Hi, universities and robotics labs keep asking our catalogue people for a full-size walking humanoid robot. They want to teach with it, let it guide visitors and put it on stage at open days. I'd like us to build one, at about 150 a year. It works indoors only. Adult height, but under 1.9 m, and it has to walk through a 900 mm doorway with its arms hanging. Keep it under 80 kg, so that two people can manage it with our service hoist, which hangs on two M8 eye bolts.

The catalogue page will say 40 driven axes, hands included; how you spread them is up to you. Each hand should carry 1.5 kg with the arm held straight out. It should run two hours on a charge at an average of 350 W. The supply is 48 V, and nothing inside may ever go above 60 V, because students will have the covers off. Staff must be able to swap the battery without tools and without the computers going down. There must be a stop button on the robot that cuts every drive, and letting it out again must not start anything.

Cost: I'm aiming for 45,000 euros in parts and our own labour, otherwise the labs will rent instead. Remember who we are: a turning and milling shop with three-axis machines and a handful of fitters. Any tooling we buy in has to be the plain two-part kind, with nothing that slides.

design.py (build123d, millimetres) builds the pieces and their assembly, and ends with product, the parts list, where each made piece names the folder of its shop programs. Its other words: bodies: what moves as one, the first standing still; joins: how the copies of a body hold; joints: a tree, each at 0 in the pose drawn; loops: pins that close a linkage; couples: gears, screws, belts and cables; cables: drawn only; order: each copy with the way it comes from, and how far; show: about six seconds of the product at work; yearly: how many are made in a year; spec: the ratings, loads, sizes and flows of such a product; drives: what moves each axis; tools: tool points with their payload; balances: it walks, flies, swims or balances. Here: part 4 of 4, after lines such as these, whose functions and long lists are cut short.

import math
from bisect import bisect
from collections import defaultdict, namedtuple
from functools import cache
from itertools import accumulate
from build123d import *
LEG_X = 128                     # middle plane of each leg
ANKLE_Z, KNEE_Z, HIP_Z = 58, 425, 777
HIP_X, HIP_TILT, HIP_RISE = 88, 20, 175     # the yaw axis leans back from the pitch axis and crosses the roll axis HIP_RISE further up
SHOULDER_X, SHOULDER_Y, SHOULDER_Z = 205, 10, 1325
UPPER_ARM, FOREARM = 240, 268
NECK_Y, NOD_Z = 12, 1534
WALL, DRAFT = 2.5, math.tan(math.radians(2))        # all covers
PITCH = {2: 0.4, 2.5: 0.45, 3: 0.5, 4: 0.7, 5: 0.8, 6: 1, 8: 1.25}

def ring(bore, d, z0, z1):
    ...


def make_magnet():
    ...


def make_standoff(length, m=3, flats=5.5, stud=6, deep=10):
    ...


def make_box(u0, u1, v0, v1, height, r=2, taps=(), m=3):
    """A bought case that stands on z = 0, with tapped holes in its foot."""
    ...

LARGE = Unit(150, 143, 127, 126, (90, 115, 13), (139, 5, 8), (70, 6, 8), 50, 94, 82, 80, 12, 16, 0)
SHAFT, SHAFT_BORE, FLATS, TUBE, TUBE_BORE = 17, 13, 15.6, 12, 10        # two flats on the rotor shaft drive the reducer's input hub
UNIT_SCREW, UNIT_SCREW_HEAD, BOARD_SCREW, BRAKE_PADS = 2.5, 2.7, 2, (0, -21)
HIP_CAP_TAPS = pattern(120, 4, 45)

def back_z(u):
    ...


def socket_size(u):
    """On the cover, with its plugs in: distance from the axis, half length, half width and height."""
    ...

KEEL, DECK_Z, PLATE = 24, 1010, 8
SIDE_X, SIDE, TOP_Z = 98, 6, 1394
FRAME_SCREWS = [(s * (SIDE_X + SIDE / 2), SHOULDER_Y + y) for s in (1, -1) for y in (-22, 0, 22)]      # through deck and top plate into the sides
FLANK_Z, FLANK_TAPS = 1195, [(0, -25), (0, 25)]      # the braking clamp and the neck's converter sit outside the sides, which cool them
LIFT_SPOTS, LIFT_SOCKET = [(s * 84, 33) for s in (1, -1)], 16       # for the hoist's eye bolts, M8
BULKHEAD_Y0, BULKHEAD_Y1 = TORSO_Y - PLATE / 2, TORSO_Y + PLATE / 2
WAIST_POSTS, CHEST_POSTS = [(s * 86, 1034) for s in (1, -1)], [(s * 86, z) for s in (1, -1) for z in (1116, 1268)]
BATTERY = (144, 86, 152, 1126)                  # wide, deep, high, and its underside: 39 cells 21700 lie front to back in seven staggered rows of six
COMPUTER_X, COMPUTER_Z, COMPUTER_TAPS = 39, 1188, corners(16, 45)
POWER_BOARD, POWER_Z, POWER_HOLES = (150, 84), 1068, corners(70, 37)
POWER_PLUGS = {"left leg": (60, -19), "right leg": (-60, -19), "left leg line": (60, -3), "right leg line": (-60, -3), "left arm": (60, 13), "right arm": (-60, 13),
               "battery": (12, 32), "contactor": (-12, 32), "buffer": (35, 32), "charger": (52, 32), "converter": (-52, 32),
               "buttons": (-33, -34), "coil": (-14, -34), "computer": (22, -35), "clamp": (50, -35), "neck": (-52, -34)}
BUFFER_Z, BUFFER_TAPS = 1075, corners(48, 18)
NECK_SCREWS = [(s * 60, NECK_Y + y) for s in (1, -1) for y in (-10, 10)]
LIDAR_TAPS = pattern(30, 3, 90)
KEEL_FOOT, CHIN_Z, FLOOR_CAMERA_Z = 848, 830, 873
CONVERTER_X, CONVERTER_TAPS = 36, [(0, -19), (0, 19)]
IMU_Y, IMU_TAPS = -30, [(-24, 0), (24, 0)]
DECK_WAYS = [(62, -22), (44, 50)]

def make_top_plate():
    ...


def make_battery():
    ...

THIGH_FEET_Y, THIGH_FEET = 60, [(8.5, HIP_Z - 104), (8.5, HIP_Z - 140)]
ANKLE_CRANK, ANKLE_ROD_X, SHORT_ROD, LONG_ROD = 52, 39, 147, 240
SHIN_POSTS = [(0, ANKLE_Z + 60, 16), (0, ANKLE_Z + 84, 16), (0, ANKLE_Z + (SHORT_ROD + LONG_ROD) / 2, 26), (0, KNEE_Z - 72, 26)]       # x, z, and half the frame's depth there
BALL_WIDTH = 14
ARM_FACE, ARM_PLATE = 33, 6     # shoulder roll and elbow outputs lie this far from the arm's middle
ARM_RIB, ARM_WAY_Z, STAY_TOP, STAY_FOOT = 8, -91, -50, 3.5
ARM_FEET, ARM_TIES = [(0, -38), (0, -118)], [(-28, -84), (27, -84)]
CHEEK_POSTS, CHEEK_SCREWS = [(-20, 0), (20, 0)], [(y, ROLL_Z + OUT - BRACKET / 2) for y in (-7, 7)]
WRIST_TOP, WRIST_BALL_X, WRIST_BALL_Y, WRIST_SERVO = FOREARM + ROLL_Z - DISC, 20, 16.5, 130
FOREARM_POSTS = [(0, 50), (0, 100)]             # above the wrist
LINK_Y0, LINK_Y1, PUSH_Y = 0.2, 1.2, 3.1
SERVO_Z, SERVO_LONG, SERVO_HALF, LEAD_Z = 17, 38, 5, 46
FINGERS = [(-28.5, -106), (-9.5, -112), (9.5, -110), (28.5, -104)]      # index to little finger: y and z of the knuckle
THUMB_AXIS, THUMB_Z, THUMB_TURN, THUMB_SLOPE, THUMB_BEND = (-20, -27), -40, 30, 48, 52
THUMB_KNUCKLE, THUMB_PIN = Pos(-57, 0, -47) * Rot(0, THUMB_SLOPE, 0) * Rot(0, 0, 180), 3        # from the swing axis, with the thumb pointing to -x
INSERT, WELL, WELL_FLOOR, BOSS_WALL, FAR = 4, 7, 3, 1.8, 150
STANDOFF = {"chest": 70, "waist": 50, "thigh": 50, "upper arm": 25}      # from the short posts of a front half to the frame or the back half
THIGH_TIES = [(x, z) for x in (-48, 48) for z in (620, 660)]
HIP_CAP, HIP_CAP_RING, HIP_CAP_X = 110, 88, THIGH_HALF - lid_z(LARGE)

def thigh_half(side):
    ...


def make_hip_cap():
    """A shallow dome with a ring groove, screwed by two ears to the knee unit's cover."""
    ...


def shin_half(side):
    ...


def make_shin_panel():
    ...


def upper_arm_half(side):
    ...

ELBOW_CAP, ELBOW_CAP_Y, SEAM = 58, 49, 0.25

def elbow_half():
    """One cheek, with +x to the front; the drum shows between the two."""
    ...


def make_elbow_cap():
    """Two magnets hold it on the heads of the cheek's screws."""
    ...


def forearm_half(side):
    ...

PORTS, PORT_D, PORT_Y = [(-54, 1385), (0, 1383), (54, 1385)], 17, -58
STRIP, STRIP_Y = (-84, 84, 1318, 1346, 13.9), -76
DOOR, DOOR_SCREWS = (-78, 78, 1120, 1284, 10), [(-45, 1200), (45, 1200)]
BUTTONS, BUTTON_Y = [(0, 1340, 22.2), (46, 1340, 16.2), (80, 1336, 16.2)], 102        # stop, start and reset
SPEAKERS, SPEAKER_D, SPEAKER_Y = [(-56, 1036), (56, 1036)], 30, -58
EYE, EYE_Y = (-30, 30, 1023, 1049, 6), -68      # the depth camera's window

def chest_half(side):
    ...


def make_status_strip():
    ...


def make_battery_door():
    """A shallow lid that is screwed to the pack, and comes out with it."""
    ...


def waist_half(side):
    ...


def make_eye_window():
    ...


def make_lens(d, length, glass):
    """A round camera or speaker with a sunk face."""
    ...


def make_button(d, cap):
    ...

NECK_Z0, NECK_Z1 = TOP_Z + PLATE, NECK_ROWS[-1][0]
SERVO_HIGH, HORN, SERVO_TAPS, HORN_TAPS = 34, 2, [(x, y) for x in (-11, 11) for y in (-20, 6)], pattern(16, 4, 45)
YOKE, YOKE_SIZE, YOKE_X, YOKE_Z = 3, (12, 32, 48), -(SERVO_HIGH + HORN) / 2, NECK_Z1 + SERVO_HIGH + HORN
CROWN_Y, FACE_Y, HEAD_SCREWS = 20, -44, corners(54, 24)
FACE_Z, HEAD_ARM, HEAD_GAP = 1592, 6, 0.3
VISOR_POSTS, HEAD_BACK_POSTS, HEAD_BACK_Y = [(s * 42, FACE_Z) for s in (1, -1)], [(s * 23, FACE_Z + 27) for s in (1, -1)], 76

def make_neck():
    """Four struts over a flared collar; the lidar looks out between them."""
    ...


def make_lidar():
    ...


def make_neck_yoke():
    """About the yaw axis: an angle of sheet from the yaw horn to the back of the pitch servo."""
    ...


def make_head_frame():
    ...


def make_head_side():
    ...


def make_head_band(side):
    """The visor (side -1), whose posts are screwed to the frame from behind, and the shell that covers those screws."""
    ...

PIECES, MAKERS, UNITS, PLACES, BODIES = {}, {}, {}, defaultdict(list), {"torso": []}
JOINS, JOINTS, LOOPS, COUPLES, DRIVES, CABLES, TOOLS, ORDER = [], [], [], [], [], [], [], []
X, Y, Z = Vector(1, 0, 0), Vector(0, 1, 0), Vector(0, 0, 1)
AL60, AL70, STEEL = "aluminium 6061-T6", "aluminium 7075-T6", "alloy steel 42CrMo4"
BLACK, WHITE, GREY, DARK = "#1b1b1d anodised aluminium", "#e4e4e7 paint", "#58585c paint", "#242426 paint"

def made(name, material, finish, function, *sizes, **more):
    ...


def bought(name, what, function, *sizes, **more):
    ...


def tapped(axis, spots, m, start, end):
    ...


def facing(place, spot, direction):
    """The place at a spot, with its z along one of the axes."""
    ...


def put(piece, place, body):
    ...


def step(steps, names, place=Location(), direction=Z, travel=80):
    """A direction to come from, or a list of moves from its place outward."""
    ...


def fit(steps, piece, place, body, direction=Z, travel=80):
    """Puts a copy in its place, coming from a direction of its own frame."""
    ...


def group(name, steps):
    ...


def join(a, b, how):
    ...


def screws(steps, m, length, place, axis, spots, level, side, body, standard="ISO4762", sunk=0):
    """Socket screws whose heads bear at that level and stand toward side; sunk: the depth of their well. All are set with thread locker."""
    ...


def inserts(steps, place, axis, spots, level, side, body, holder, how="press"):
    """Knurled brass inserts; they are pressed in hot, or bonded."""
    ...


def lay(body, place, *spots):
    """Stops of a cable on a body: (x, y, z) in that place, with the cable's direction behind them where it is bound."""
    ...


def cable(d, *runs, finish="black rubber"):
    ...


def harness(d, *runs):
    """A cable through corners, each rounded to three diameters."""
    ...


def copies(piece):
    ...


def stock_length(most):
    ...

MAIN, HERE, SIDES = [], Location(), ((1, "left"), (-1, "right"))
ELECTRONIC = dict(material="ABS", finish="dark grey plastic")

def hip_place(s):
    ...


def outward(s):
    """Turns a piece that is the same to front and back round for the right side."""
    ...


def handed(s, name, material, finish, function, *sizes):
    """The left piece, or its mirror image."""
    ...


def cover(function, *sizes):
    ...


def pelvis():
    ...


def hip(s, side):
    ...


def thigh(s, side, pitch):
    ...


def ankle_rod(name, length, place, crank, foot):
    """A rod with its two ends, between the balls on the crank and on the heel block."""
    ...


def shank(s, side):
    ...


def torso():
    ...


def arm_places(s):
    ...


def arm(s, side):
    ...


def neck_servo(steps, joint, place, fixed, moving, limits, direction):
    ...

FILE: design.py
def head():
    steps, centre = [], Pos(0, NECK_Y, 0)
    fit(steps, made("Top plate", AL60, BLACK, make_top_plate), HERE, "torso")
    for s, name, what, grams in ((1, "Converter", "DC-DC converter 48 V to 24 V 8 A, with remote on", 130), (-1, "Contactor", "DC contactor 60 V 100 A with mirror contact, coil 48 V 3 W", 120)):
        box = bought(name, what, make_box, -15, 15, -28, 28, 25, 2, CONVERTER_TAPS, grams=grams, threads=tapped("z", CONVERTER_TAPS, 3, 0, 7.5), **ELECTRONIC)
        fit(steps, box, facing(centre, (s * CONVERTER_X, 0, TOP_Z), -Z), "torso")
        screws(steps, 3, 10, centre * Pos(s * CONVERTER_X, 0, 0), "z", CONVERTER_TAPS, TOP_Z + 4, 1, "torso")
    threads = tapped("z", [(0, 0)], 8, LIFT_SOCKET, LIFT_SOCKET - 14) + [{"male": True, "d": 8, "pitch": PITCH[8], "from": [0, 0, 0], "to": [0, 0, -10]}]
    lift = bought("Lifting socket", f"steel hexagon spacer M8 x {LIFT_SOCKET}, male and female", make_standoff, LIFT_SOCKET, 8, 13, 10, 14, material="steel C45", finish="blackened steel", threads=threads)
    step(steps, [put(lift, Pos(*spot, NECK_Z0), "torso") for spot in LIFT_SPOTS])
    lidar = bought("Lidar", "dome lidar, 360 degrees, 12 V 4 W", make_lidar, material="PC", finish="black plastic", grams=90, threads=tapped("z", LIDAR_TAPS, 3, 0, 8))
    fit(steps, lidar, centre * Pos(0, 0, NECK_Z0), "torso")
    screws(steps, 3, 14, centre, "z", LIDAR_TAPS, TOP_Z, -1, "torso")
    aside = []
    fit(aside, made("Neck", "PA12", DARK, make_neck), HERE, "torso")
    neck_servo(aside, "neck yaw", centre * Pos(0, 0, NECK_Z1), "torso", "neck yoke", (-45, 45), Z)
    screws(aside, 2.5, 8, centre, "z", SERVO_TAPS, NECK_Z1 - 4, -1, "torso")
    step(steps, group("neck", aside))
    screws(steps, 3, 10, HERE, "z", NECK_SCREWS, NECK_Z0 + 4, 1, "torso")
    step(MAIN, group("top plate", steps))
    screws(MAIN, 3, 12, HERE, "z", FRAME_SCREWS, TOP_Z + 4, 1, "torso")

    half = (SERVO_HIGH + HORN) / 2
    fit(MAIN, made("Neck yoke", "aluminium 5052-H32", "aluminium", make_neck_yoke), centre * Pos(0, 0, YOKE_Z), "neck yoke")
    screws(MAIN, 2, 6, centre, "z", HORN_TAPS, YOKE_Z + YOKE, 1, "neck yoke")
    nod = facing(centre, (-half, 0, NOD_Z), X) * Rot(0, 0, 180)
    neck_servo(MAIN, "neck pitch", nod, "neck yoke", "head", (-23, 23), Z)
    screws(MAIN, 2.5, 6, nod, "z", SERVO_TAPS, -YOKE, -1, "neck yoke")
    frame = fit(steps := [], made("Head frame", "PA12", "black plastic", make_head_frame), HERE, "head")
    inserts(steps, HERE, "y", HEAD_BACK_POSTS, HEAD_BACK_Y, 1, "head", frame)
    step(MAIN, group("head frame", steps), HERE, X)
    screws(MAIN, 2, 10, nod, "z", HORN_TAPS, SERVO_HIGH + HORN + HEAD_ARM, 1, "head")
    microphones = bought("Microphone array", "six-microphone array, 5 V 1 W", make_box, -26, 26, -26, 26, 5, 25, material="PC", finish="green plastic", grams=20)
    join(fit(MAIN, microphones, Pos(0, -14, FACE_Z + 32), "head"), frame, "glue")
    for s, side in SIDES:
        steps, spots = [], [(x, FACE_Z + z) for x, z in HEAD_SCREWS if x * s > 0]
        shell = fit(steps, handed(s, "head shell", "resin", "#303033 paint", make_head_side), HERE, "head")
        inserts(steps, HERE, "y", spots, FACE_Y, -1, "head", shell, "glue")
        step(MAIN, group(f"{side} head shell", steps), HERE, X * s)
        screws(MAIN, 3, 8, HERE, "y", spots, FACE_Y - 4, -1, "head")
    screen = bought("Face screen", "4.3 inch display with controller, 5 V 3 W", make_box, -34, 34, -53, 53, 8, 4, material="glass", finish="black plastic", grams=110)
    join(fit(MAIN, screen, facing(HERE, (0, FACE_Y - 4, FACE_Z - 6), -Y), "head"), frame, "glue")
    visor = fit(steps := [], made("Visor", "resin", "#0c0c0e plastic", make_head_band, -1), HERE, "head")
    inserts(steps, HERE, "y", VISOR_POSTS, FACE_Y - 4, 1, "head", visor, "glue")
    step(MAIN, group("visor", steps), HERE, Vector(0, -1, 0.3).normalized(), 150)
    screws(MAIN, 3, 8, HERE, "y", VISOR_POSTS, FACE_Y, 1, "head")
    fit(MAIN, made("Head back", "resin", DARK, make_head_band, 1), HERE, "head", Vector(0, 1, 0.3).normalized(), 150)
    screws(MAIN, 3, 8, HERE, "y", HEAD_BACK_POSTS, HEAD_BACK_Y + WELL_FLOOR, 1, "head", sunk=20)


def clad(name, pieces, place, body, posts, extra=None, route=Y):
    """A front and a back half. Each post: its spots, and the levels of the front boss and of the back well; the screw goes from one to the other."""
    steps = []
    front = fit(steps, pieces[0], place, body)
    length = STANDOFF.get(name.removeprefix("left ").removeprefix("right "), 0)
    for spots, near, far in posts:
        inserts(steps, place, "y", spots, near - length, 1, body, front)
        if length:
            threads = tapped("z", [(0, 0)], 3, length, length - 10) + [{"male": True, "d": 3, "pitch": PITCH[3], "from": [0, 0, 0], "to": [0, 0, -6]}]
            pillar = bought(f"Standoff M3x{length}", f"hexagon standoff M3 x {length}, male and female", make_standoff, length, material="brass C360", finish="nickel", threads=threads)
            step(steps, [put(pillar, facing(place, (x, near - length, z), Y), body) for x, z in spots], place, Y, 90)
    if extra:
        extra(steps, front)
    step(MAIN, group(name + " front", steps), place, -Y, 150)
    step(MAIN, pieces[1] if pieces[1].startswith("@") else put(pieces[1], place, body), place, route, 150)
    for spots, near, far in posts:
        screws(MAIN, 3, stock_length(far - near + WELL_FLOOR + 8), place, "y", spots, far + WELL_FLOOR, 1, body, sunk=110)


def limb_covers(s, side):
    _, upper, fore, wrist = arm_places(s)
    leg = Pos(s * LEG_X, 0, 0)

    def pair(name, function):
        return [handed(s, f"{name} {end}", "PC-ABS", WHITE, cover, function, t) for t, end in ((-1, "front"), (1, "back"))]

    def mirrored(spots):
        return [(s * x, z) for x, z in spots]

    steps, body = [], f"{side} shank"
    clad(f"{side} shin", pair("shin", shin_half), leg, body, [([(x, z)], -depth, depth) for x, z, depth in SHIN_POSTS[:2]])
    panel = fit(steps, made("Shin panel", "PA12", WHITE, make_shin_panel), leg, body)
    for x, z, depth in SHIN_POSTS[2:]:
        inserts(steps, leg, "y", [(x, z)], -depth, 1, body, panel)
    step(MAIN, group(f"{side} shin panel", steps), leg, -Y)
    for (x, z, depth), floor in zip(SHIN_POSTS[2:], (WELL_FLOOR, 0)):
        screws(MAIN, 3, 60, leg, "y", [(x, z)], depth + floor, 1, body, sunk=40)
    for t, length, which in ((s, SHORT_ROD, "outer"), (-s, LONG_ROD, "inner")):
        heel, crank, foot = leg * Pos(t * ANKLE_ROD_X, ANKLE_CRANK, ANKLE_Z), f"{side} {which} ankle crank", f"{side} foot"
        step(MAIN, ankle_rod(f"{side} {which} ankle rod", length, heel, crank, foot), heel, X * t)
        screws(MAIN, 8, 22, heel, "x", [(0, length)], t * BALL_WIDTH / 2, t, crank)
        screws(MAIN, 8, 30, heel, "x", [(0, 0)], t * BALL_WIDTH / 2, t, foot, "ISO7380")

    body = f"{side} thigh"
    cap = facing(leg, (s * HIP_CAP_X, 0, HIP_Z), X * s)
    fit(MAIN, made("Hip cap", "PA12", WHITE, make_hip_cap), cap, body, Z, 40)
    screws(MAIN, UNIT_SCREW, 5, cap, "z", HIP_CAP_TAPS[::2], WALL, 1, body, sunk=45)
    clad(body, pair("thigh", thigh_half), leg, body, [(THIGH_TIES, 0, 0)])
    screws(MAIN, 3, 10, leg, "y", mirrored(THIGH_FEET), THIGH_FEET_Y + WELL_FLOOR, 1, body)

    body = f"{side} upper arm"
    clad(body, pair("upper arm", upper_arm_half), upper, body, [(mirrored(ARM_TIES), 0, 0)])
    screws(MAIN, 3, 8, upper, "y", ARM_FEET, ARM_FACE + ARM_PLATE + WELL_FLOOR, 1, body, sunk=30)

    body = f"{side} forearm"
    for t in (1, -1):
        cheek = fore * Rot(0, 0, -90 * t)
        fit(MAIN, handed(t, "elbow cheek", "PC-ABS", WHITE, cover, elbow_half), cheek, body, Y, 50)
        heads = screws(MAIN, 3, 8, cheek, "y", CHEEK_POSTS, ARM_FACE + ARM_PLATE + WELL_FLOOR, 1, body, sunk=25)
        lid = facing(cheek, (0, ELBOW_CAP_Y, 0), Y)
        cap = fit(steps := [], made("Elbow cap", "PA12", WHITE, make_elbow_cap), lid, body)
        magnets = step(steps, [put(bought("Magnet", "MAGNET 6x5", make_magnet), lid * Pos(*spot, -4), body) for spot in CHEEK_POSTS], lid, -Z, 10)
        JOINS.extend(pair for magnet, screw in zip(magnets, heads) for pair in ([magnet, cap, "glue"], [magnet, screw, "magnet"]))
        step(MAIN, group(f"{side} {'outer' if t == s else 'inner'} elbow cap", steps), lid, Z, 20)
    clad(body, [made(f"Forearm {end}", "PC-ABS", WHITE, cover, forearm_half, t) for t, end in ((-1, "front"), (1, "back"))], fore, f"{side} wrist frame", [([(x, z - FOREARM) for x, z in FOREARM_POSTS], -6, 6)])


def torso_covers(tray):
    def waist_fittings(steps, shell):
        speaker = bought("Speaker", "speaker 30 mm, 4 ohm 3 W", make_lens, SPEAKER_D - 0.2, 8, 25, material="ABS", finish=DARK, grams=14)
        for name in step(steps, [put(speaker, facing(HERE, (x, SPEAKER_Y, z), -Y), "torso") for x, z in SPEAKERS], HERE, -Y):
            join(name, shell, "glue")
        eye = facing(HERE, (0, EYE_Y, (EYE[2] + EYE[3]) / 2), -Y)
        join(fit(steps, made("Camera window", "acrylic", "#2c2c30 plastic", make_eye_window), eye, "torso"), shell, "glue")
        camera = bought("Depth camera", "stereo depth camera 58 x 24, 5 V 3 W", make_box, -29, 29, -12, 12, 20, 4, material=AL60, finish="black plastic", grams=60)
        join(fit(steps, camera, eye * Pos(0, 0, -22), "torso", -Z), shell, "glue")

    def chest_fittings(steps, shell):
        camera = bought("Port camera", "fisheye camera module 16 mm, 5 V 1 W", make_lens, PORT_D - 0.2, 9, 9, material="glass", finish="black plastic", grams=4)
        for name in step(steps, [put(camera, facing(HERE, (x, PORT_Y, z), -Y), "torso") for x, z in PORTS], HERE, -Y):
            join(name, shell, "glue")
        lamp = bought("Status lamp", "LED light panel 166 x 26, 5 V 1 W", make_box, -83, 83, -13, 13, 2, 12.9, material="PC", finish="white plastic", grams=12)
        join(fit(steps, lamp, facing(HERE, (0, STRIP_Y, (STRIP[2] + STRIP[3]) / 2), -Y), "torso"), shell, "glue")
        join(fit(steps, made("Status strip", "resin", "#2fb3a6 plastic", make_status_strip), HERE, "torso", -Y), "Status lamp-1", "glue")

    clad("waist", [made(f"Waist {end}", "PC-ABS", DARK, cover, waist_half, t) for t, end in ((-1, "front"), (1, "back"))], HERE, "torso", [(WAIST_POSTS, BULKHEAD_Y0, BULKHEAD_Y1)], waist_fittings,
         [Y * 45, Z * 90, Y * 150])
    steps = []
    fit(steps, made("Back shell", "PC-ABS", WHITE, cover, chest_half, 1), HERE, "torso")
    sold_as = ("latching emergency stop button 22 mm, head 40, two break contacts, 60 V 3 A", "latching push button 16 mm, 60 V 1 A", "momentary push button 16 mm, 60 V 1 A")
    for (x, z, d), name, what, cap, finish in zip(BUTTONS, ("Stop button", "Start button", "Reset button"), sold_as, (40, 12, 12), ("#c0281e plastic", "steel", "#2a5db0 plastic")):
        thread, place = {"d": round(d), "pitch": 1, "from": [0, 0, 0], "to": [0, 0, -10]}, facing(HERE, (x, BUTTON_Y, z), Y)
        fit(steps, bought(name, what, make_button, d, cap, material="PA6", finish=finish, threads=[{"male": True, **thread}]), place, "torso")
        nut = bought(name + " nut", f"panel nut M{round(d)} x 1", ring, d - 0.2, d + 6, -WALL - 4, -WALL, material="PA6", finish="black plastic", threads=[{"male": False, **thread, "from": [0, 0, -WALL], "to": [0, 0, -WALL - 4]}])
        fit(steps, nut, place, "torso", -Z)
    clad("chest", [made("Chest shell", "PC-ABS", WHITE, cover, chest_half, -1), group("back shell", steps)], HERE, "torso", [(CHEST_POSTS, BULKHEAD_Y0, BULKHEAD_Y1)], chest_fittings)
    steps = []
    pack = bought("Battery", "lithium-ion pack 13S3P 46.8 V 15 Ah with fuse, protection, thermistor and latch", make_battery, grams=3900, threads=tapped("y", DOOR_SCREWS, 3, BULKHEAD_Y1 + BATTERY[1] + 2, BULKHEAD_Y1 + BATTERY[1] - 6), **ELECTRONIC)
    join(fit(steps, pack, HERE, "torso"), tray, "snap")
    fit(steps, made("Battery door", "PA12", WHITE, make_battery_door), HERE, "torso", Y)
    screws(steps, 3, 8, HERE, "y", DOOR_SCREWS, BULKHEAD_Y1 + BATTERY[1] + 2 + WELL_FLOOR, 1, "torso")
    step(MAIN, group("battery", steps), HERE, Y, 150)


pelvis()
for hand_sign, side_name in SIDES:
    thigh(hand_sign, side_name, hip(hand_sign, side_name))
    shank(hand_sign, side_name)
battery_tray = torso()
for hand_sign, side_name in SIDES:
    arm(hand_sign, side_name)
head()
torso_covers(battery_tray)
for hand_sign, side_name in SIDES:
    limb_covers(hand_sign, side_name)


# ---------------------------------------------------------------- cables
# They run in braided sleeves, are tied down on each link, and have edge guard where they pass a plate; sleeves, ties, guards and the plugs at the power board aren't drawn
LINE, BRANCH, TRUNK = 3.5, 5, 7     # two cores of 0.75 mm2 and a CAN pair; two of 2.5 mm2 and the pair; both of these


def behind(joint, *spots):
    """Corners on the level of a unit's socket, in the unit's own frame."""
    u, place, fixed, _ = UNITS[joint]
    return lay(fixed, place, *((x, y, back_z(u) - socket_size(u)[3] / 2) for x, y in spots))


def socket(joint, end=1, straight=12):
    """Into the plug in one end of a unit's socket."""
    r, long, *_ = socket_size(UNITS[joint][0])
    return behind(joint, (end * (long + straight), r), (end * long, r))


def onward(joint, end):
    """Out of the other plug, round behind the unit, and into its tube on the far side of the bore."""
    return socket(joint, -end)[::-1] + behind(joint, (-end * 28, -6), (end * (TUBE_BORE - LINE) / 2, 0))


def plug(name, *spots):
    """From a plug of the power board, through spots of the torso."""
    x, z = POWER_PLUGS[name]
    return lay("torso", HERE, (x, 0, POWER_Z + z, -Y), *spots)


def sided(s, body, place, *spots):
    return lay(body, place, *((s * x, y, z, *(Vector(s * v.X, v.Y, v.Z) for v in bound)) for x, y, z, *bound in spots))


def leg_cables(s, side):
    """The trunk parts under the deck, at single-pole plugs that pass the yaw unit's tube one behind the other; the CAN pair runs in and out of each unit's plug."""
    leg, top, (x, y) = Pos(s * LEG_X, 0, 0), hip_place(s), DECK_WAYS[0]
    neck, cradle, bracket, thigh_link, shin = top * Pos(0, 0, -HIP_RISE), *(f"{side} {n}" for n in ("hip cradle", "hip bracket", "thigh", "shank"))
    deck = sided(s, "torso", HERE, (x, y - 2, POWER_Z + POWER_PLUGS["left leg"][1]), (x, y, DECK_Z - 17))
    coupler = sided(s, "torso", HERE, (x + 6, y + 22, DECK_Z - 17), (x + 14, y + 52, DECK_Z - 17))
    beside = sided(s, bracket, neck, (0, 0, 96), (-51, 0, 84))
    inside = sided(s, thigh_link, leg, (-93, 6, 744), (-76, -18, 700), (-30, -32, 676), (-27, -30, 630))
    harness(TRUNK, plug(f"{side} leg"), deck, sided(s, cradle, top, (0, 1, 55)), beside, inside)
    cable(13, coupler)
    harness(LINE, plug(f"{side} leg line"), sided(s, "torso", HERE, (x, y - 2, POWER_Z + POWER_PLUGS["left leg line"][1]), (x, y - 2, DECK_Z + 16)))
    harness(BRANCH, sided(s, "torso", HERE, (x, y - 2, DECK_Z + 8), (x - 6, y, DECK_Z - 18), (40, 122, DECK_Z - 26)), sided(s, "torso", top, (-62, 110, 40)), socket(f"{side} hip roll", 1, 40))
    harness(LINE, coupler[-1:], socket(f"{side} hip yaw", -1))
    harness(BRANCH, sided(s, bracket, neck, (-30, 0, 89), (-46, 0, 85)), socket(f"{side} hip pitch", 1, 22))
    y = -s * socket_size(LARGE)[0]
    harness(BRANCH, inside[-1:], sided(s, thigh_link, leg, (-26, -52, 596), (30, -52, 596), (59, -20, 602), (66, y, 700), (69, y, 722)), socket(f"{side} knee crank", 1, 13))
    knee = sided(s, thigh_link, leg, (-30, -12, 520), (-39, 0, 456)) + sided(s, shin, leg, (-39, -6, 392), (-38, -14, 360))
    harness(LINE, inside[-1:], knee, sided(s, shin, leg, (-40, -26, 300), (-40, -27, 230)), socket(f"{side} outer ankle crank", s))
    harness(LINE, knee[-1:], sided(s, shin, leg, (-30, -38, 338), (0, -48, 334), (34, -36, 326)), socket(f"{side} inner ankle crank", -s))


def arm_cables(s, side):
    """Each piece runs from one unit's socket to the next; its plugs pass the tubes."""
    shoulder, upper, fore, wrist = arm_places(s)
    bracket, upper_arm, elbow, forearm, spine, palm = (f"{side} {n}" for n in ("shoulder", "upper arm", "elbow housing", "forearm", "wrist frame", "hand"))
    pitch, roll, twist, bend, turn = (f"{side} {n}" for n in ("shoulder pitch", "shoulder roll", "arm twist", "elbow", "forearm twist"))
    drum, z = upper * Pos(0, 0, -UPPER_ARM), POWER_Z + POWER_PLUGS["left arm"][1]
    harness(LINE, plug(f"{side} arm"), sided(s, "torso", HERE, (62, -18, z), (94, -18, z + 14), (94, -18, 1279), (66, -40, 1286), (36, -30, 1300)), socket(pitch, -s))
    harness(LINE, onward(pitch, -s), sided(s, bracket, shoulder, (-49.5, 2, 0), (-47.5, -37, 0)), socket(roll, -s))
    harness(LINE, onward(roll, -s), sided(s, upper_arm, upper, (0, 50, 2), (10, 49, -28), (10, 45, -70), (0, 45, ARM_WAY_Z), (2, 22, ARM_WAY_Z - 2), (28, 4, -104)), socket(twist, s))
    harness(LINE, onward(twist, s), sided(s, elbow, drum, (2, 0, 46), (-29, 0, 45), (-29, 3, 27), (-29, 28, 8)), socket(bend, -s))
    harness(LINE, onward(bend, -s), sided(s, forearm, fore, (44.8, 0, 3), (44.8, -2, -40.4), (29, 8, -40.4)), socket(turn, -s, 5))
    down = sided(s, spine, wrist, (0, 2, WRIST_TOP - 5), (0, -15, WRIST_TOP - 11), (4, -16, WRIST_SERVO - 4), (11, -13, 100))
    harness(LINE, onward(turn, -s), down)
    harness(3, down[-1:], sided(s, spine, wrist, (12, -13, 30)), sided(s, palm, wrist, (15, -11, -11), (-1, 1, -11), (-2, 0, -26), (-5.5, 0, -36), (-5.5, 0, -55)))
    for t, name in ((1, "outer"), (-1, "inner")):
        harness(3, down[-2:-1], sided(s, spine, wrist, (t * WRIST_BALL_X, -16, 104)), sided(s, f"{side} wrist {name} servo", wrist, (t * WRIST_BALL_X, WRIST_BALL_Y - 11, 104)))
    hub = sided(s, palm, wrist, (-7, 2, -60, X), (-5.4, 2, -62, -Z))
    for y, z in FINGERS:
        cable(1.2, hub, sided(s, palm, wrist, (-4.6, y + s * PUSH_Y - math.copysign(2, y), z + LEAD_Z), (-3, y + s * PUSH_Y, z + LEAD_Z, X), (0.5, y + s * PUSH_Y, z + LEAD_Z, X)))
    cable(1.2, sided(s, palm, wrist, (-8.5, 20, -54.1, Z), (-8.5, 20, THUMB_Z - 2, Z)))
    thumb = wrist * Pos(s * THUMB_AXIS[0], THUMB_AXIS[1], THUMB_Z) * Rot(0, 0, s * THUMB_TURN) * outward(s) * THUMB_KNUCKLE
    cable(1.2, hub, sided(s, palm, wrist, (-5.5, -18, -62), (-14, -24, -64)), lay(f"{side} thumb base", thumb, (-13, PUSH_Y, LEAD_Z, X), (0.5, PUSH_Y, LEAD_Z, X)))

def torso_cables():
    def wire(d, *spots, start=()):
        cable(d, start, lay("torso", HERE, *spots))

    def run(d, name, out, *spots):
        """From a plug straight out to y = out, and on through these corners."""
        x, z = POWER_PLUGS[name]
        harness(d, plug(name, (x, out, POWER_Z + z), *spots))

    for x in (-3.6, 3.6):       # the battery's two cores of 6 mm2
        harness(5, lay("torso", Pos(x, 0, 0), (12, 0, 1100), (12, x - 24, 1100), (-18, x - 24, 1119), (-6, 43, 1108), (-6, 43, BATTERY[3])))
    run(4.5, "buffer", -16, (10, -16, 1118), (16, 58, 1118), (16, 58, BUFFER_Z + 28))
    run(3, "charger", -12, (24, -12, 1117), (25, 62, 1114), (25, 62, BUFFER_Z + 28))
    wire(2, (11, 46, BATTERY[3]), (11, 46, BUFFER_Z + 28))      # the pilot pin tells the standby pack that the battery is leaving
    for d, name, x, y, end in ((8, "contactor", -8, -60, -CONVERTER_X), (4, "coil", -22, -56, -CONVERTER_X - 9), (4, "converter", 8, -56, CONVERTER_X)):
        run(d, name, -34 if name == "coil" else y, (x, y, 1130 + 5 * d), (x, y, 1300), (end, -44, 1380), (end, NECK_Y - 28, 1380))
    x, z = POWER_PLUGS["coil"]
    remote = (x - 4, 0, POWER_Z + z), (x - 4, -34, POWER_Z + z), (-26, -56, 1150), (-26, -56, 1290), (-2, -58, 1336), (CONVERTER_X + 9, -44, 1380), (CONVERTER_X + 9, NECK_Y - 28, 1380)
    harness(2, lay("torso", HERE, *remote))       # the converter's remote on
    for s, name in ((1, "clamp"), (-1, "neck")):
        run(4, name, -34, (s * 79, -30, 1085), *((s * x, y, FLANK_Z - 20) for x, y in ((79, -26), (115, -26), (115, SHOULDER_Y - 20))))
    (_, stop, _), *others = BUTTONS
    run(4, "buttons", -46, (-17, -51, 1130), (-17, -51, 1312), (0, 40, stop), (0, BUTTON_Y - 26, stop))
    for x, z, _ in others:
        harness(3, lay("torso", HERE, (0, 40, stop), (x, 64, z), (x, BUTTON_Y - 20, z)))
    wire(4, (10, -24, 1060), (-30, -30, 1100), (-COMPUTER_X, -30, COMPUTER_Z - 64, Z), start=plug("computer"))
    wire(3, (-20, IMU_Y, DECK_Z + PLATE + 14, Z), (-40, -38, 1080), (-56, -34, COMPUTER_Z - 64, Z))
    for s in (1, -1):
        wire(4, (CONVERTER_X - 15, NECK_Y + 10, 1380, -X), (s * 6, 28, 1350), (s * 6, 18, 1300), (s * 6, 10, 1274, -Z), (s * 6, 10, COMPUTER_Z + 64, -Z))      # 24 V
        wire(1.5, (s * 69, -10, 1260, X * s), (s * 73, -10, 1258), (s * 72.5, -10, COMPUTER_Z + 64, -Z))       # fan
    upper, lower = (6, -20, COMPUTER_Z + 64, Z), (COMPUTER_X, -30, COMPUTER_Z - 64, -Z)
    for x, z in PORTS:
        wire(2.5, upper, (0, -30, 1290), (x / 2, -44, z - 26), (x, PORT_Y + 6, z, -Y), (x, PORT_Y, z, -Y))
    wire(2.5, upper, (0, -44, 1300), (0, STRIP_Y + 6, 1332, -Y), (0, STRIP_Y, 1332, -Y))
    for x, z in SPEAKERS:
        wire(2.5, lower, (x * 0.8, -44, 1070), (x, SPEAKER_Y + 6, z, -Y), (x, SPEAKER_Y, z, -Y))
    wire(3, lower, (20, -46, 1080), (16, -54, 1048, -Z))        # depth camera
    wire(3, lower, (52, -36, 1060), (54, -28, 1020, -Z), (40, -20, 960), (18, -6, FLOOR_CAMERA_Z + 25), (14, -14, FLOOR_CAMERA_Z + 3), (14, -23, FLOOR_CAMERA_Z, -Y))        # floor camera
    wire(4, upper, (0, -6, 1300), (0, NECK_Y, 1360, Z), (0, NECK_Y, NECK_Z0, Z))       # lidar
    neck = lay("torso", HERE, (2, NECK_Y + 31, 1390, Z), (2, NECK_Y + 28, 1420, Z), (2, NECK_Y + 24, NECK_Z1, Z))
    cable(5, lay("torso", HERE, upper, (0, 4, 1296), (2, 40, 1350)), neck, lay("neck yoke", HERE, (2, NECK_Y + 26, 1520)), lay("head", HERE, (0, 20, 1580), (0, FACE_Y + 4, FACE_Z, -Y), (0, FACE_Y - 4, FACE_Z, -Y)))
    flank = [(x, y, FLANK_Z + 20) for x, y in ((-115, SHOULDER_Y - 20), (-115, -26), (-80, -26))]
    rising = [(-2.5, NECK_Y + y, z) for y, z in ((31, 1376), (31, 1404), (24, NECK_Z1 - 12), (24, 1492), (12.5, 1492))]
    harness(3, lay("torso", HERE, *flank, (-78, -44, 1280), (-14, -40, 1300), (-10, NECK_Y + 31, 1350), *rising))      # 12 V to the yaw servo, and on to the pitch servo
    harness(2.5, lay("torso", HERE, (-7, NECK_Y + 12.5, 1504), (-7, NECK_Y + 32, 1504)), lay("neck yoke", HERE, (-7, NECK_Y + 32, 1540), (-7, NECK_Y + 14.25, 1540)))
    cable(2.5, lay("neck yoke", HERE, (0, NECK_Y - 14.25, 1545, -Y)), lay("head", HERE, (0, -25, 1537, -Y), (0, FACE_Y - 4, 1545, -Y)))      # the servos' bus
    cable(2.5, lay("head", HERE, *((0, y, FACE_Z + 34.5) for y in (FACE_Y + 4, FACE_Y - 4))))      # microphones


torso_cables()
for hand_sign, side_name in SIDES:
    leg_cables(hand_sign, side_name)
    arm_cables(hand_sign, side_name)


def both(**moves):
    return {f"{side} {joint.replace('_', ' ')}": value for joint, value in moves.items() for _, side in SIDES}


def one(side, **moves):
    return {f"{side} {joint.replace('_', ' ')}": value for joint, value in moves.items()}


STRIDE = dict(hip_pitch=25, knee=28, ankle_pitch=-8, ankle_roll=4, hip_roll=5, hip_yaw=8)
STAND, HANGING = dict.fromkeys(STRIDE, 0), dict(shoulder_pitch=0, shoulder_roll=0, arm_twist=0, elbow=0, forearm_twist=0)
SHOW = [{"move": {"neck yaw": -25, "neck pitch": -8, **one("right", shoulder_pitch=60, shoulder_roll=25, arm_twist=-20, elbow=85, forearm_twist=70)}, "seconds": 1.1},
        {"move": one("right", arm_twist=15), "seconds": 0.45},
        {"move": one("right", arm_twist=-25), "seconds": 0.45},
        {"move": {"neck yaw": 35, "neck pitch": 10, **one("right", **HANGING | {"elbow": 45}), **one("left", shoulder_pitch=50, shoulder_roll=30, arm_twist=30, elbow=25, forearm_twist=50), **both(wrist_pitch=10, wrist_roll=6)}, "seconds": 1.1},
        {"move": {**one("left", **STRIDE), "right shoulder pitch": 10}, "seconds": 0.7},
        {"move": {**one("left", **STAND), **one("right", **STRIDE, shoulder_pitch=-15)}, "seconds": 0.7},
        {"move": one("right", **STAND, shoulder_pitch=0), "seconds": 0.7},
        {"move": {"neck yaw": 0, "neck pitch": 0, **both(**HANGING)}, "seconds": 0.9}]

if __name__ == "__main__":
    assembly = Compound(children=[
        *copies("Keel"),  # Keel
        *copies("Pelvis plate"),  # Pelvis plate
        *copies("Pin 5x24"),  # Pin 5x24
        *copies("Screw M6x20"),  # Screw M6x20
        *copies("Camera housing"),  # Camera housing
        *copies("Screw M4x16"),  # Screw M4x16
        *copies("Floor camera"),  # Floor camera
        *copies("Medium housing"),  # Medium housing
        *copies("Medium front plate"),  # Medium front plate
        *copies("Bearing 6803 outer"),  # Bearing 6803 outer
        *copies("Bearing 6803 inner"),  # Bearing 6803 inner
        *copies("Medium ring gear"),  # Medium ring gear
        *copies("Medium planet carrier"),  # Medium planet carrier
        *copies("Medium eccentric"),  # Medium eccentric
        *copies("Medium output bearing outer"),  # Medium output bearing outer
        *copies("Medium output bearing inner"),  # Medium output bearing inner
        *copies("Medium nose"),  # Medium nose
        *copies("Screw M2.5x16"),  # Screw M2.5x16
        *copies("Medium lip seal"),  # Medium lip seal
        *copies("Medium flange"),  # Medium flange
        *copies("Pin 6x20"),  # Pin 6x20
        *copies("Screw M2.5x12"),  # Screw M2.5x12
        *copies("Medium stator"),  # Medium stator
        *copies("Medium rotor shaft"),  # Medium rotor shaft
        *copies("Medium rotor"),  # Medium rotor
        *copies("Wave washer"),  # Wave washer
        *copies("Medium rear plate"),  # Medium rear plate
        *copies("Motor encoder ring"),  # Motor encoder ring
        *copies("Medium cable tube"),  # Medium cable tube
        *copies("Thermal pad"),  # Thermal pad
        *copies("Large driver board"),  # Large driver board
        *copies("Screw M2x6"),  # Screw M2x6
        *copies("Output encoder ring"),  # Output encoder ring
        *copies("Set screw M2.5x3"),  # Set screw M2.5x3
        *copies("Medium cover"),  # Medium cover
        *copies("Screw M2.5x10"),  # Screw M2.5x10
        *copies("Large socket"),  # Large socket
        *copies("Screw M4x25"),  # Screw M4x25
        *copies("Hip cradle"),  # Hip cradle
        *copies("Screw M6x22"),  # Screw M6x22
        *copies("Yaw housing"),  # Yaw housing
        *copies("Yaw front plate"),  # Yaw front plate
        *copies("Yaw ring gear"),  # Yaw ring gear
        *copies("Yaw planet carrier"),  # Yaw planet carrier
        *copies("Yaw eccentric"),  # Yaw eccentric
        *copies("Yaw output bearing outer"),  # Yaw output bearing outer
        *copies("Yaw output bearing inner"),  # Yaw output bearing inner
        *copies("Yaw nose"),  # Yaw nose
        *copies("Yaw lip seal"),  # Yaw lip seal
        *copies("Yaw flange"),  # Yaw flange
        *copies("Yaw stator"),  # Yaw stator
        *copies("Yaw rotor shaft"),  # Yaw rotor shaft
        *copies("Yaw rotor"),  # Yaw rotor
        *copies("Yaw rear plate"),  # Yaw rear plate
        *copies("Yaw cable tube"),  # Yaw cable tube
        *copies("Small driver board"),  # Small driver board
        *copies("Yaw cover"),  # Yaw cover
        *copies("Small socket"),  # Small socket
        *copies("Screw M4x30"),  # Screw M4x30
        *copies("Hip bracket"),  # Hip bracket
        *copies("Screw M6x40"),  # Screw M6x40
        *copies("Large housing"),  # Large housing
        *copies("Large front plate"),  # Large front plate
        *copies("Large ring gear"),  # Large ring gear
        *copies("Large planet carrier"),  # Large planet carrier
        *copies("Large eccentric"),  # Large eccentric
        *copies("Large output bearing outer"),  # Large output bearing outer
        *copies("Large output bearing inner"),  # Large output bearing inner
        *copies("Large nose"),  # Large nose
        *copies("Large lip seal"),  # Large lip seal
        *copies("Large flange"),  # Large flange
        *copies("Large stator"),  # Large stator
        *copies("Large rotor shaft"),  # Large rotor shaft
        *copies("Large rotor"),  # Large rotor
        *copies("Large rear plate"),  # Large rear plate
        *copies("Large cable tube"),  # Large cable tube
        *copies("Large cover"),  # Large cover
        *copies("Countersunk screw M5x30"),  # Countersunk screw M5x30
        *copies("Left thigh inner half"),  # Left thigh inner half
        *copies("Countersunk screw M6x25"),  # Countersunk screw M6x25
        *copies("Pin 5x20"),  # Pin 5x20
        *copies("Knee crank"),  # Knee crank
        *copies("Pin 6x16"),  # Pin 6x16
        *copies("Knee encoder tube"),  # Knee encoder tube
        *copies("Left thigh outer half"),  # Left thigh outer half
        *copies("Screw M5x28"),  # Screw M5x28
        *copies("Countersunk screw M6x18"),  # Countersunk screw M6x18
        *copies("Knee link"),  # Knee link
        *copies("Link bush"),  # Link bush
        *copies("Screw M5x18"),  # Screw M5x18
        *copies("Shank frame"),  # Shank frame
        *copies("Ankle bush"),  # Ankle bush
        *copies("Knee bush"),  # Knee bush
        *copies("Ankle cross"),  # Ankle cross
        *copies("Pin 12x45"),  # Pin 12x45
        *copies("Heel block"),  # Heel block
        *copies("Toe block"),  # Toe block
        *copies("Sole"),  # Sole
        *copies("Foot plate"),  # Foot plate
        *copies("Toe cap"),  # Toe cap
        *copies("Heel cup"),  # Heel cup
        *copies("Countersunk screw M5x20"),  # Countersunk screw M5x20
        *copies("Small housing"),  # Small housing
        *copies("Small front plate"),  # Small front plate
        *copies("Small ring gear"),  # Small ring gear
        *copies("Small planet carrier"),  # Small planet carrier
        *copies("Small eccentric"),  # Small eccentric
        *copies("Small output bearing outer"),  # Small output bearing outer
        *copies("Small output bearing inner"),  # Small output bearing inner
        *copies("Small nose"),  # Small nose
        *copies("Small lip seal"),  # Small lip seal
        *copies("Small flange"),  # Small flange
        *copies("Pin 4x20"),  # Pin 4x20
        *copies("Small stator"),  # Small stator
        *copies("Small rotor shaft"),  # Small rotor shaft
        *copies("Small rotor"),  # Small rotor
        *copies("Small rear plate"),  # Small rear plate
        *copies("Small cable tube"),  # Small cable tube
        *copies("Small cover"),  # Small cover
        *copies("Screw M4x20"),  # Screw M4x20
        *copies("Ankle crank"),  # Ankle crank
        *copies("Knee pin"),  # Knee pin
        *copies("Set screw M5x12"),  # Set screw M5x12
        *copies("Link bolt"),  # Link bolt
        *copies("Washer M12"),  # Washer M12
        *copies("Lock nut M12"),  # Lock nut M12
        *copies("Knee cap"),  # Knee cap
        *copies("Screw M3x12"),  # Screw M3x12
        *copies("Right thigh inner half"),  # Right thigh inner half
        *copies("Right thigh outer half"),  # Right thigh outer half
        *copies("Deck"),  # Deck
        *copies("Pin 3x14"),  # Pin 3x14
        *copies("Pin 5x16"),  # Pin 5x16
        *copies("Torso side"),  # Torso side
        *copies("Braking clamp"),  # Braking clamp
        *copies("Neck converter"),  # Neck converter
        *copies("Screw M3x16"),  # Screw M3x16
        *copies("Bulkhead"),  # Bulkhead
        *copies("Countersunk screw M6x20"),  # Countersunk screw M6x20
        *copies("Buffer pack"),  # Buffer pack
        *copies("Screw M4x12"),  # Screw M4x12
        *copies("Board spacer"),  # Board spacer
        *copies("Power board"),  # Power board
        *copies("Screw M3x14"),  # Screw M3x14
        *copies("Inertial unit"),  # Inertial unit
        *copies("Perception computer"),  # Perception computer
        *copies("Fan"),  # Fan
        *copies("Screw M3x22"),  # Screw M3x22
        *copies("Motion computer"),  # Motion computer
        *copies("Battery tray"),  # Battery tray
        *copies("Battery socket"),  # Battery socket
        *copies("Button screw M3x8"),  # Button screw M3x8
        *copies("Shoulder housing"),  # Shoulder housing
        *copies("Shoulder circular spline"),  # Shoulder circular spline
        *copies("Shoulder flexspline"),  # Shoulder flexspline
        *copies("Shoulder wave generator"),  # Shoulder wave generator
        *copies("Shoulder rotor shaft"),  # Shoulder rotor shaft
        *copies("Shoulder rear plate"),  # Shoulder rear plate
        *copies("Brake coil"),  # Brake coil
        *copies("Brake disc"),  # Brake disc
        *copies("Long cable tube"),  # Long cable tube
        *copies("Shoulder cover"),  # Shoulder cover
        *copies("Screw M4x22"),  # Screw M4x22
        *copies("Shoulder hub"),  # Shoulder hub
        *copies("Shoulder bracket"),  # Shoulder bracket
        *copies("Pin 4x12"),  # Pin 4x12
        *copies("Screw M4x70"),  # Screw M4x70
        *copies("Arm housing"),  # Arm housing
        *copies("Arm front plate"),  # Arm front plate
        *copies("Arm circular spline"),  # Arm circular spline
        *copies("Arm flexspline"),  # Arm flexspline
        *copies("Arm wave generator"),  # Arm wave generator
        *copies("Arm output bearing outer"),  # Arm output bearing outer
        *copies("Arm output bearing inner"),  # Arm output bearing inner
        *copies("Arm nose"),  # Arm nose
        *copies("Arm lip seal"),  # Arm lip seal
        *copies("Arm flange"),  # Arm flange
        *copies("Pin 3x20"),  # Pin 3x20
        *copies("Arm stator"),  # Arm stator
        *copies("Arm rotor shaft"),  # Arm rotor shaft
        *copies("Arm rotor"),  # Arm rotor
        *copies("Arm rear plate"),  # Arm rear plate
        *copies("Cable tube"),  # Cable tube
        *copies("Arm cover"),  # Arm cover
        *copies("Upper arm frame"),  # Upper arm frame
        *copies("Screw M3x18"),  # Screw M3x18
        *copies("Upper arm stay"),  # Upper arm stay
        *copies("Screw M5x16"),  # Screw M5x16
        *copies("Screw M3x10"),  # Screw M3x10
        *copies("Elbow disc"),  # Elbow disc
        *copies("Elbow housing"),  # Elbow housing
        *copies("Forearm frame"),  # Forearm frame
        *copies("Forearm cheek"),  # Forearm cheek
        *copies("Screw M3x8"),  # Screw M3x8
        *copies("Wrist disc"),  # Wrist disc
        *copies("Wrist frame"),  # Wrist frame
        *copies("Screw M4x18"),  # Screw M4x18
        *copies("Wrist cross"),  # Wrist cross
        *copies("Pin 5x26"),  # Pin 5x26
        *copies("Left palm"),  # Left palm
        *copies("Insert M3"),  # Insert M3
        *copies("Hand flange"),  # Hand flange
        *copies("Hand controller"),  # Hand controller
        *copies("Tapping screw"),  # Tapping screw
        *copies("Knuckle"),  # Knuckle
        *copies("Finger servo"),  # Finger servo
        *copies("Finger servo rod"),  # Finger servo rod
        *copies("Finger link"),  # Finger link
        *copies("Pin 2x8"),  # Pin 2x8
        *copies("Fingertip"),  # Fingertip
        *copies("Phalanx"),  # Phalanx
        *copies("Pin 2x16"),  # Pin 2x16
        *copies("Pin 2x6"),  # Pin 2x6
        *copies("Left hand cover"),  # Left hand cover
        *copies("Left thumb base"),  # Left thumb base
        *copies("Thumb tip"),  # Thumb tip
        *copies("Pin 3x18"),  # Pin 3x18
        *copies("Pin 5x14"),  # Pin 5x14
        *copies("Wrist servo ball"),  # Wrist servo ball
        *copies("Wrist servo"),  # Wrist servo
        *copies("Wrist servo rod"),  # Wrist servo rod
        *copies("Right palm"),  # Right palm
        *copies("Right hand cover"),  # Right hand cover
        *copies("Right thumb base"),  # Right thumb base
        *copies("Top plate"),  # Top plate
        *copies("Converter"),  # Converter
        *copies("Contactor"),  # Contactor
        *copies("Lifting socket"),  # Lifting socket
        *copies("Lidar"),  # Lidar
        *copies("Neck"),  # Neck
        *copies("Neck servo"),  # Neck servo
        *copies("Neck servo horn"),  # Neck servo horn
        *copies("Screw M2.5x8"),  # Screw M2.5x8
        *copies("Neck yoke"),  # Neck yoke
        *copies("Screw M2.5x6"),  # Screw M2.5x6
        *copies("Head frame"),  # Head frame
        *copies("Screw M2x10"),  # Screw M2x10
        *copies("Microphone array"),  # Microphone array
        *copies("Left head shell"),  # Left head shell
        *copies("Right head shell"),  # Right head shell
        *copies("Face screen"),  # Face screen
        *copies("Visor"),  # Visor
        *copies("Head back"),  # Head back
        *copies("Waist front"),  # Waist front
        *copies("Waist back"),  # Waist back
        *copies("Standoff M3x50"),  # Standoff M3x50
        *copies("Speaker"),  # Speaker
        *copies("Camera window"),  # Camera window
        *copies("Depth camera"),  # Depth camera
        *copies("Back shell"),  # Back shell
        *copies("Stop button"),  # Stop button
        *copies("Stop button nut"),  # Stop button nut
        *copies("Start button"),  # Start button
        *copies("Start button nut"),  # Start button nut
        *copies("Reset button"),  # Reset button
        *copies("Reset button nut"),  # Reset button nut
        *copies("Chest shell"),  # Chest shell
        *copies("Standoff M3x70"),  # Standoff M3x70
        *copies("Port camera"),  # Port camera
        *copies("Status lamp"),  # Status lamp
        *copies("Status strip"),  # Status strip
        *copies("Battery"),  # Battery
        *copies("Battery door"),  # Battery door
        *copies("Left shin front"),  # Left shin front
        *copies("Left shin back"),  # Left shin back
        *copies("Screw M3x40"),  # Screw M3x40
        *copies("Shin panel"),  # Shin panel
        *copies("Screw M3x60"),  # Screw M3x60
        *copies("Short ankle rod"),  # Short ankle rod
        *copies("Lock nut M8"),  # Lock nut M8
        *copies("Rod end"),  # Rod end
        *copies("Rod end ball"),  # Rod end ball
        *copies("Screw M8x22"),  # Screw M8x22
        *copies("Button screw M8x30"),  # Button screw M8x30
        *copies("Long ankle rod"),  # Long ankle rod
        *copies("Hip cap"),  # Hip cap
        *copies("Screw M2.5x5"),  # Screw M2.5x5
        *copies("Left thigh front"),  # Left thigh front
        *copies("Left thigh back"),  # Left thigh back
        *copies("Left upper arm front"),  # Left upper arm front
        *copies("Left upper arm back"),  # Left upper arm back
        *copies("Standoff M3x25"),  # Standoff M3x25
        *copies("Left elbow cheek"),  # Left elbow cheek
        *copies("Elbow cap"),  # Elbow cap
        *copies("Magnet"),  # Magnet
        *copies("Right elbow cheek"),  # Right elbow cheek
        *copies("Forearm front"),  # Forearm front
        *copies("Forearm back"),  # Forearm back
        *copies("Right shin front"),  # Right shin front
        *copies("Right shin back"),  # Right shin back
        *copies("Right thigh front"),  # Right thigh front
        *copies("Right thigh back"),  # Right thigh back
        *copies("Right upper arm front"),  # Right upper arm front
        *copies("Right upper arm back"),  # Right upper arm back
    ])

product = {
    "name": "Full-size bipedal humanoid robot",
    "yearly": 150,
    "pieces": PIECES, "bodies": BODIES, "joins": JOINS, "joints": JOINTS, "loops": LOOPS, "couples": COUPLES, "drives": DRIVES, "tools": TOOLS,
    # A driven range is the controller's for that joint alone; it also keeps the limbs from each other, which no range can say
    # Rails, all from the power board:
    #   pack 46.8 V, 60 A for seconds: the battery through its socket, two cores 5. The standby pack is charged from it (fuse 3 A, cable 3) and kept switched off;
    #     when the battery's pilot pin leaves (lead 2), it gives up to 20 A (cable 4.5), which is 350 W for 15 minutes
    #   bus 48 V: pack through the contactor (cable 8), after 10 ohm have charged it; the braking clamp (cable 4) holds it under 57 V when the contactor opens in motion
    #     hip roll, hip pitch and knee: 30 A a leg, 2.5 mm2; hip yaw and ankles: 7.5 A a leg, 0.75 mm2; both run in trunk 7. Each arm: 7.5 A, 0.75 mm2, line 3.5
    #     neck 12 V 5 A: the neck converter, fused 3 A, cables 4 and 3
    #   control 48 V 2 A: the start button turns on the converter (lead 2) and feeds the stop circuit (cables 4 and 3). The stop button's two contacts lie in the feed and the return
    #     of relay and contactor coil (cable 4). The relay holds itself, and picks up only by the reset button, while the contactor's mirror contact shows it open.
    #     So stop cuts all 40 drives and sets the brakes, and nothing starts again when it is released or a battery goes in
    #   24 V 8 A: converter, fused 10 A ahead of the contactor, cable 4; 5 V and the fans' 12 V come from the computers
    # CAN FD, 1 and 2 Mbit/s: one pair a limb, in its trunk or line, with 120 ohm on the power board and at the far end (a solder bridge on the outer ankle's board; the hand controller).
    # Hip roll, hip pitch and knee motors: a large driver board each, 20 A rated and 66 A peak in the phases, branch 5 of the leg's trunk.
    # Hip yaw, ankle, shoulder, arm twist, elbow and forearm twist motors: a small driver board each, 5 A rated and 16 A peak in the phases, line 3.5.
    # In each unit the leads of motor and socket end on its board, whose two sensors read the motor's and the output's encoder ring; each shoulder brake's leads end on its J3.
    # Wrist servos: their own drivers, 48 V and CAN by leads 3 of 0.5 mm2. Finger and thumb servos, with their force sensors: the hand controller, 8 V by leads 1.2; a lead 3 brings it the arm's line.
    # Neck servos: 12 V by cable 3, their bus from the face screen's controller, chained by leads 2.5. Motion computer: 24 V by cable 4, four CAN lines by cable 4, the inertial unit by cable 3.
    # Perception computer: 24 V by cable 4; lidar 4, depth and floor cameras 3, port cameras, lamp and speakers 2.5, face screen 5, and from there the microphones 2.5. Each fan: its computer, lead 1.5.
    "cables": CABLES,
    "order": ORDER + MAIN, "show": SHOW, "balances": True,
    "spec": {"size": [None, None, 1690], "grams": 69000, "volts": 48, "watts": 350, "run_hours": 2},
}
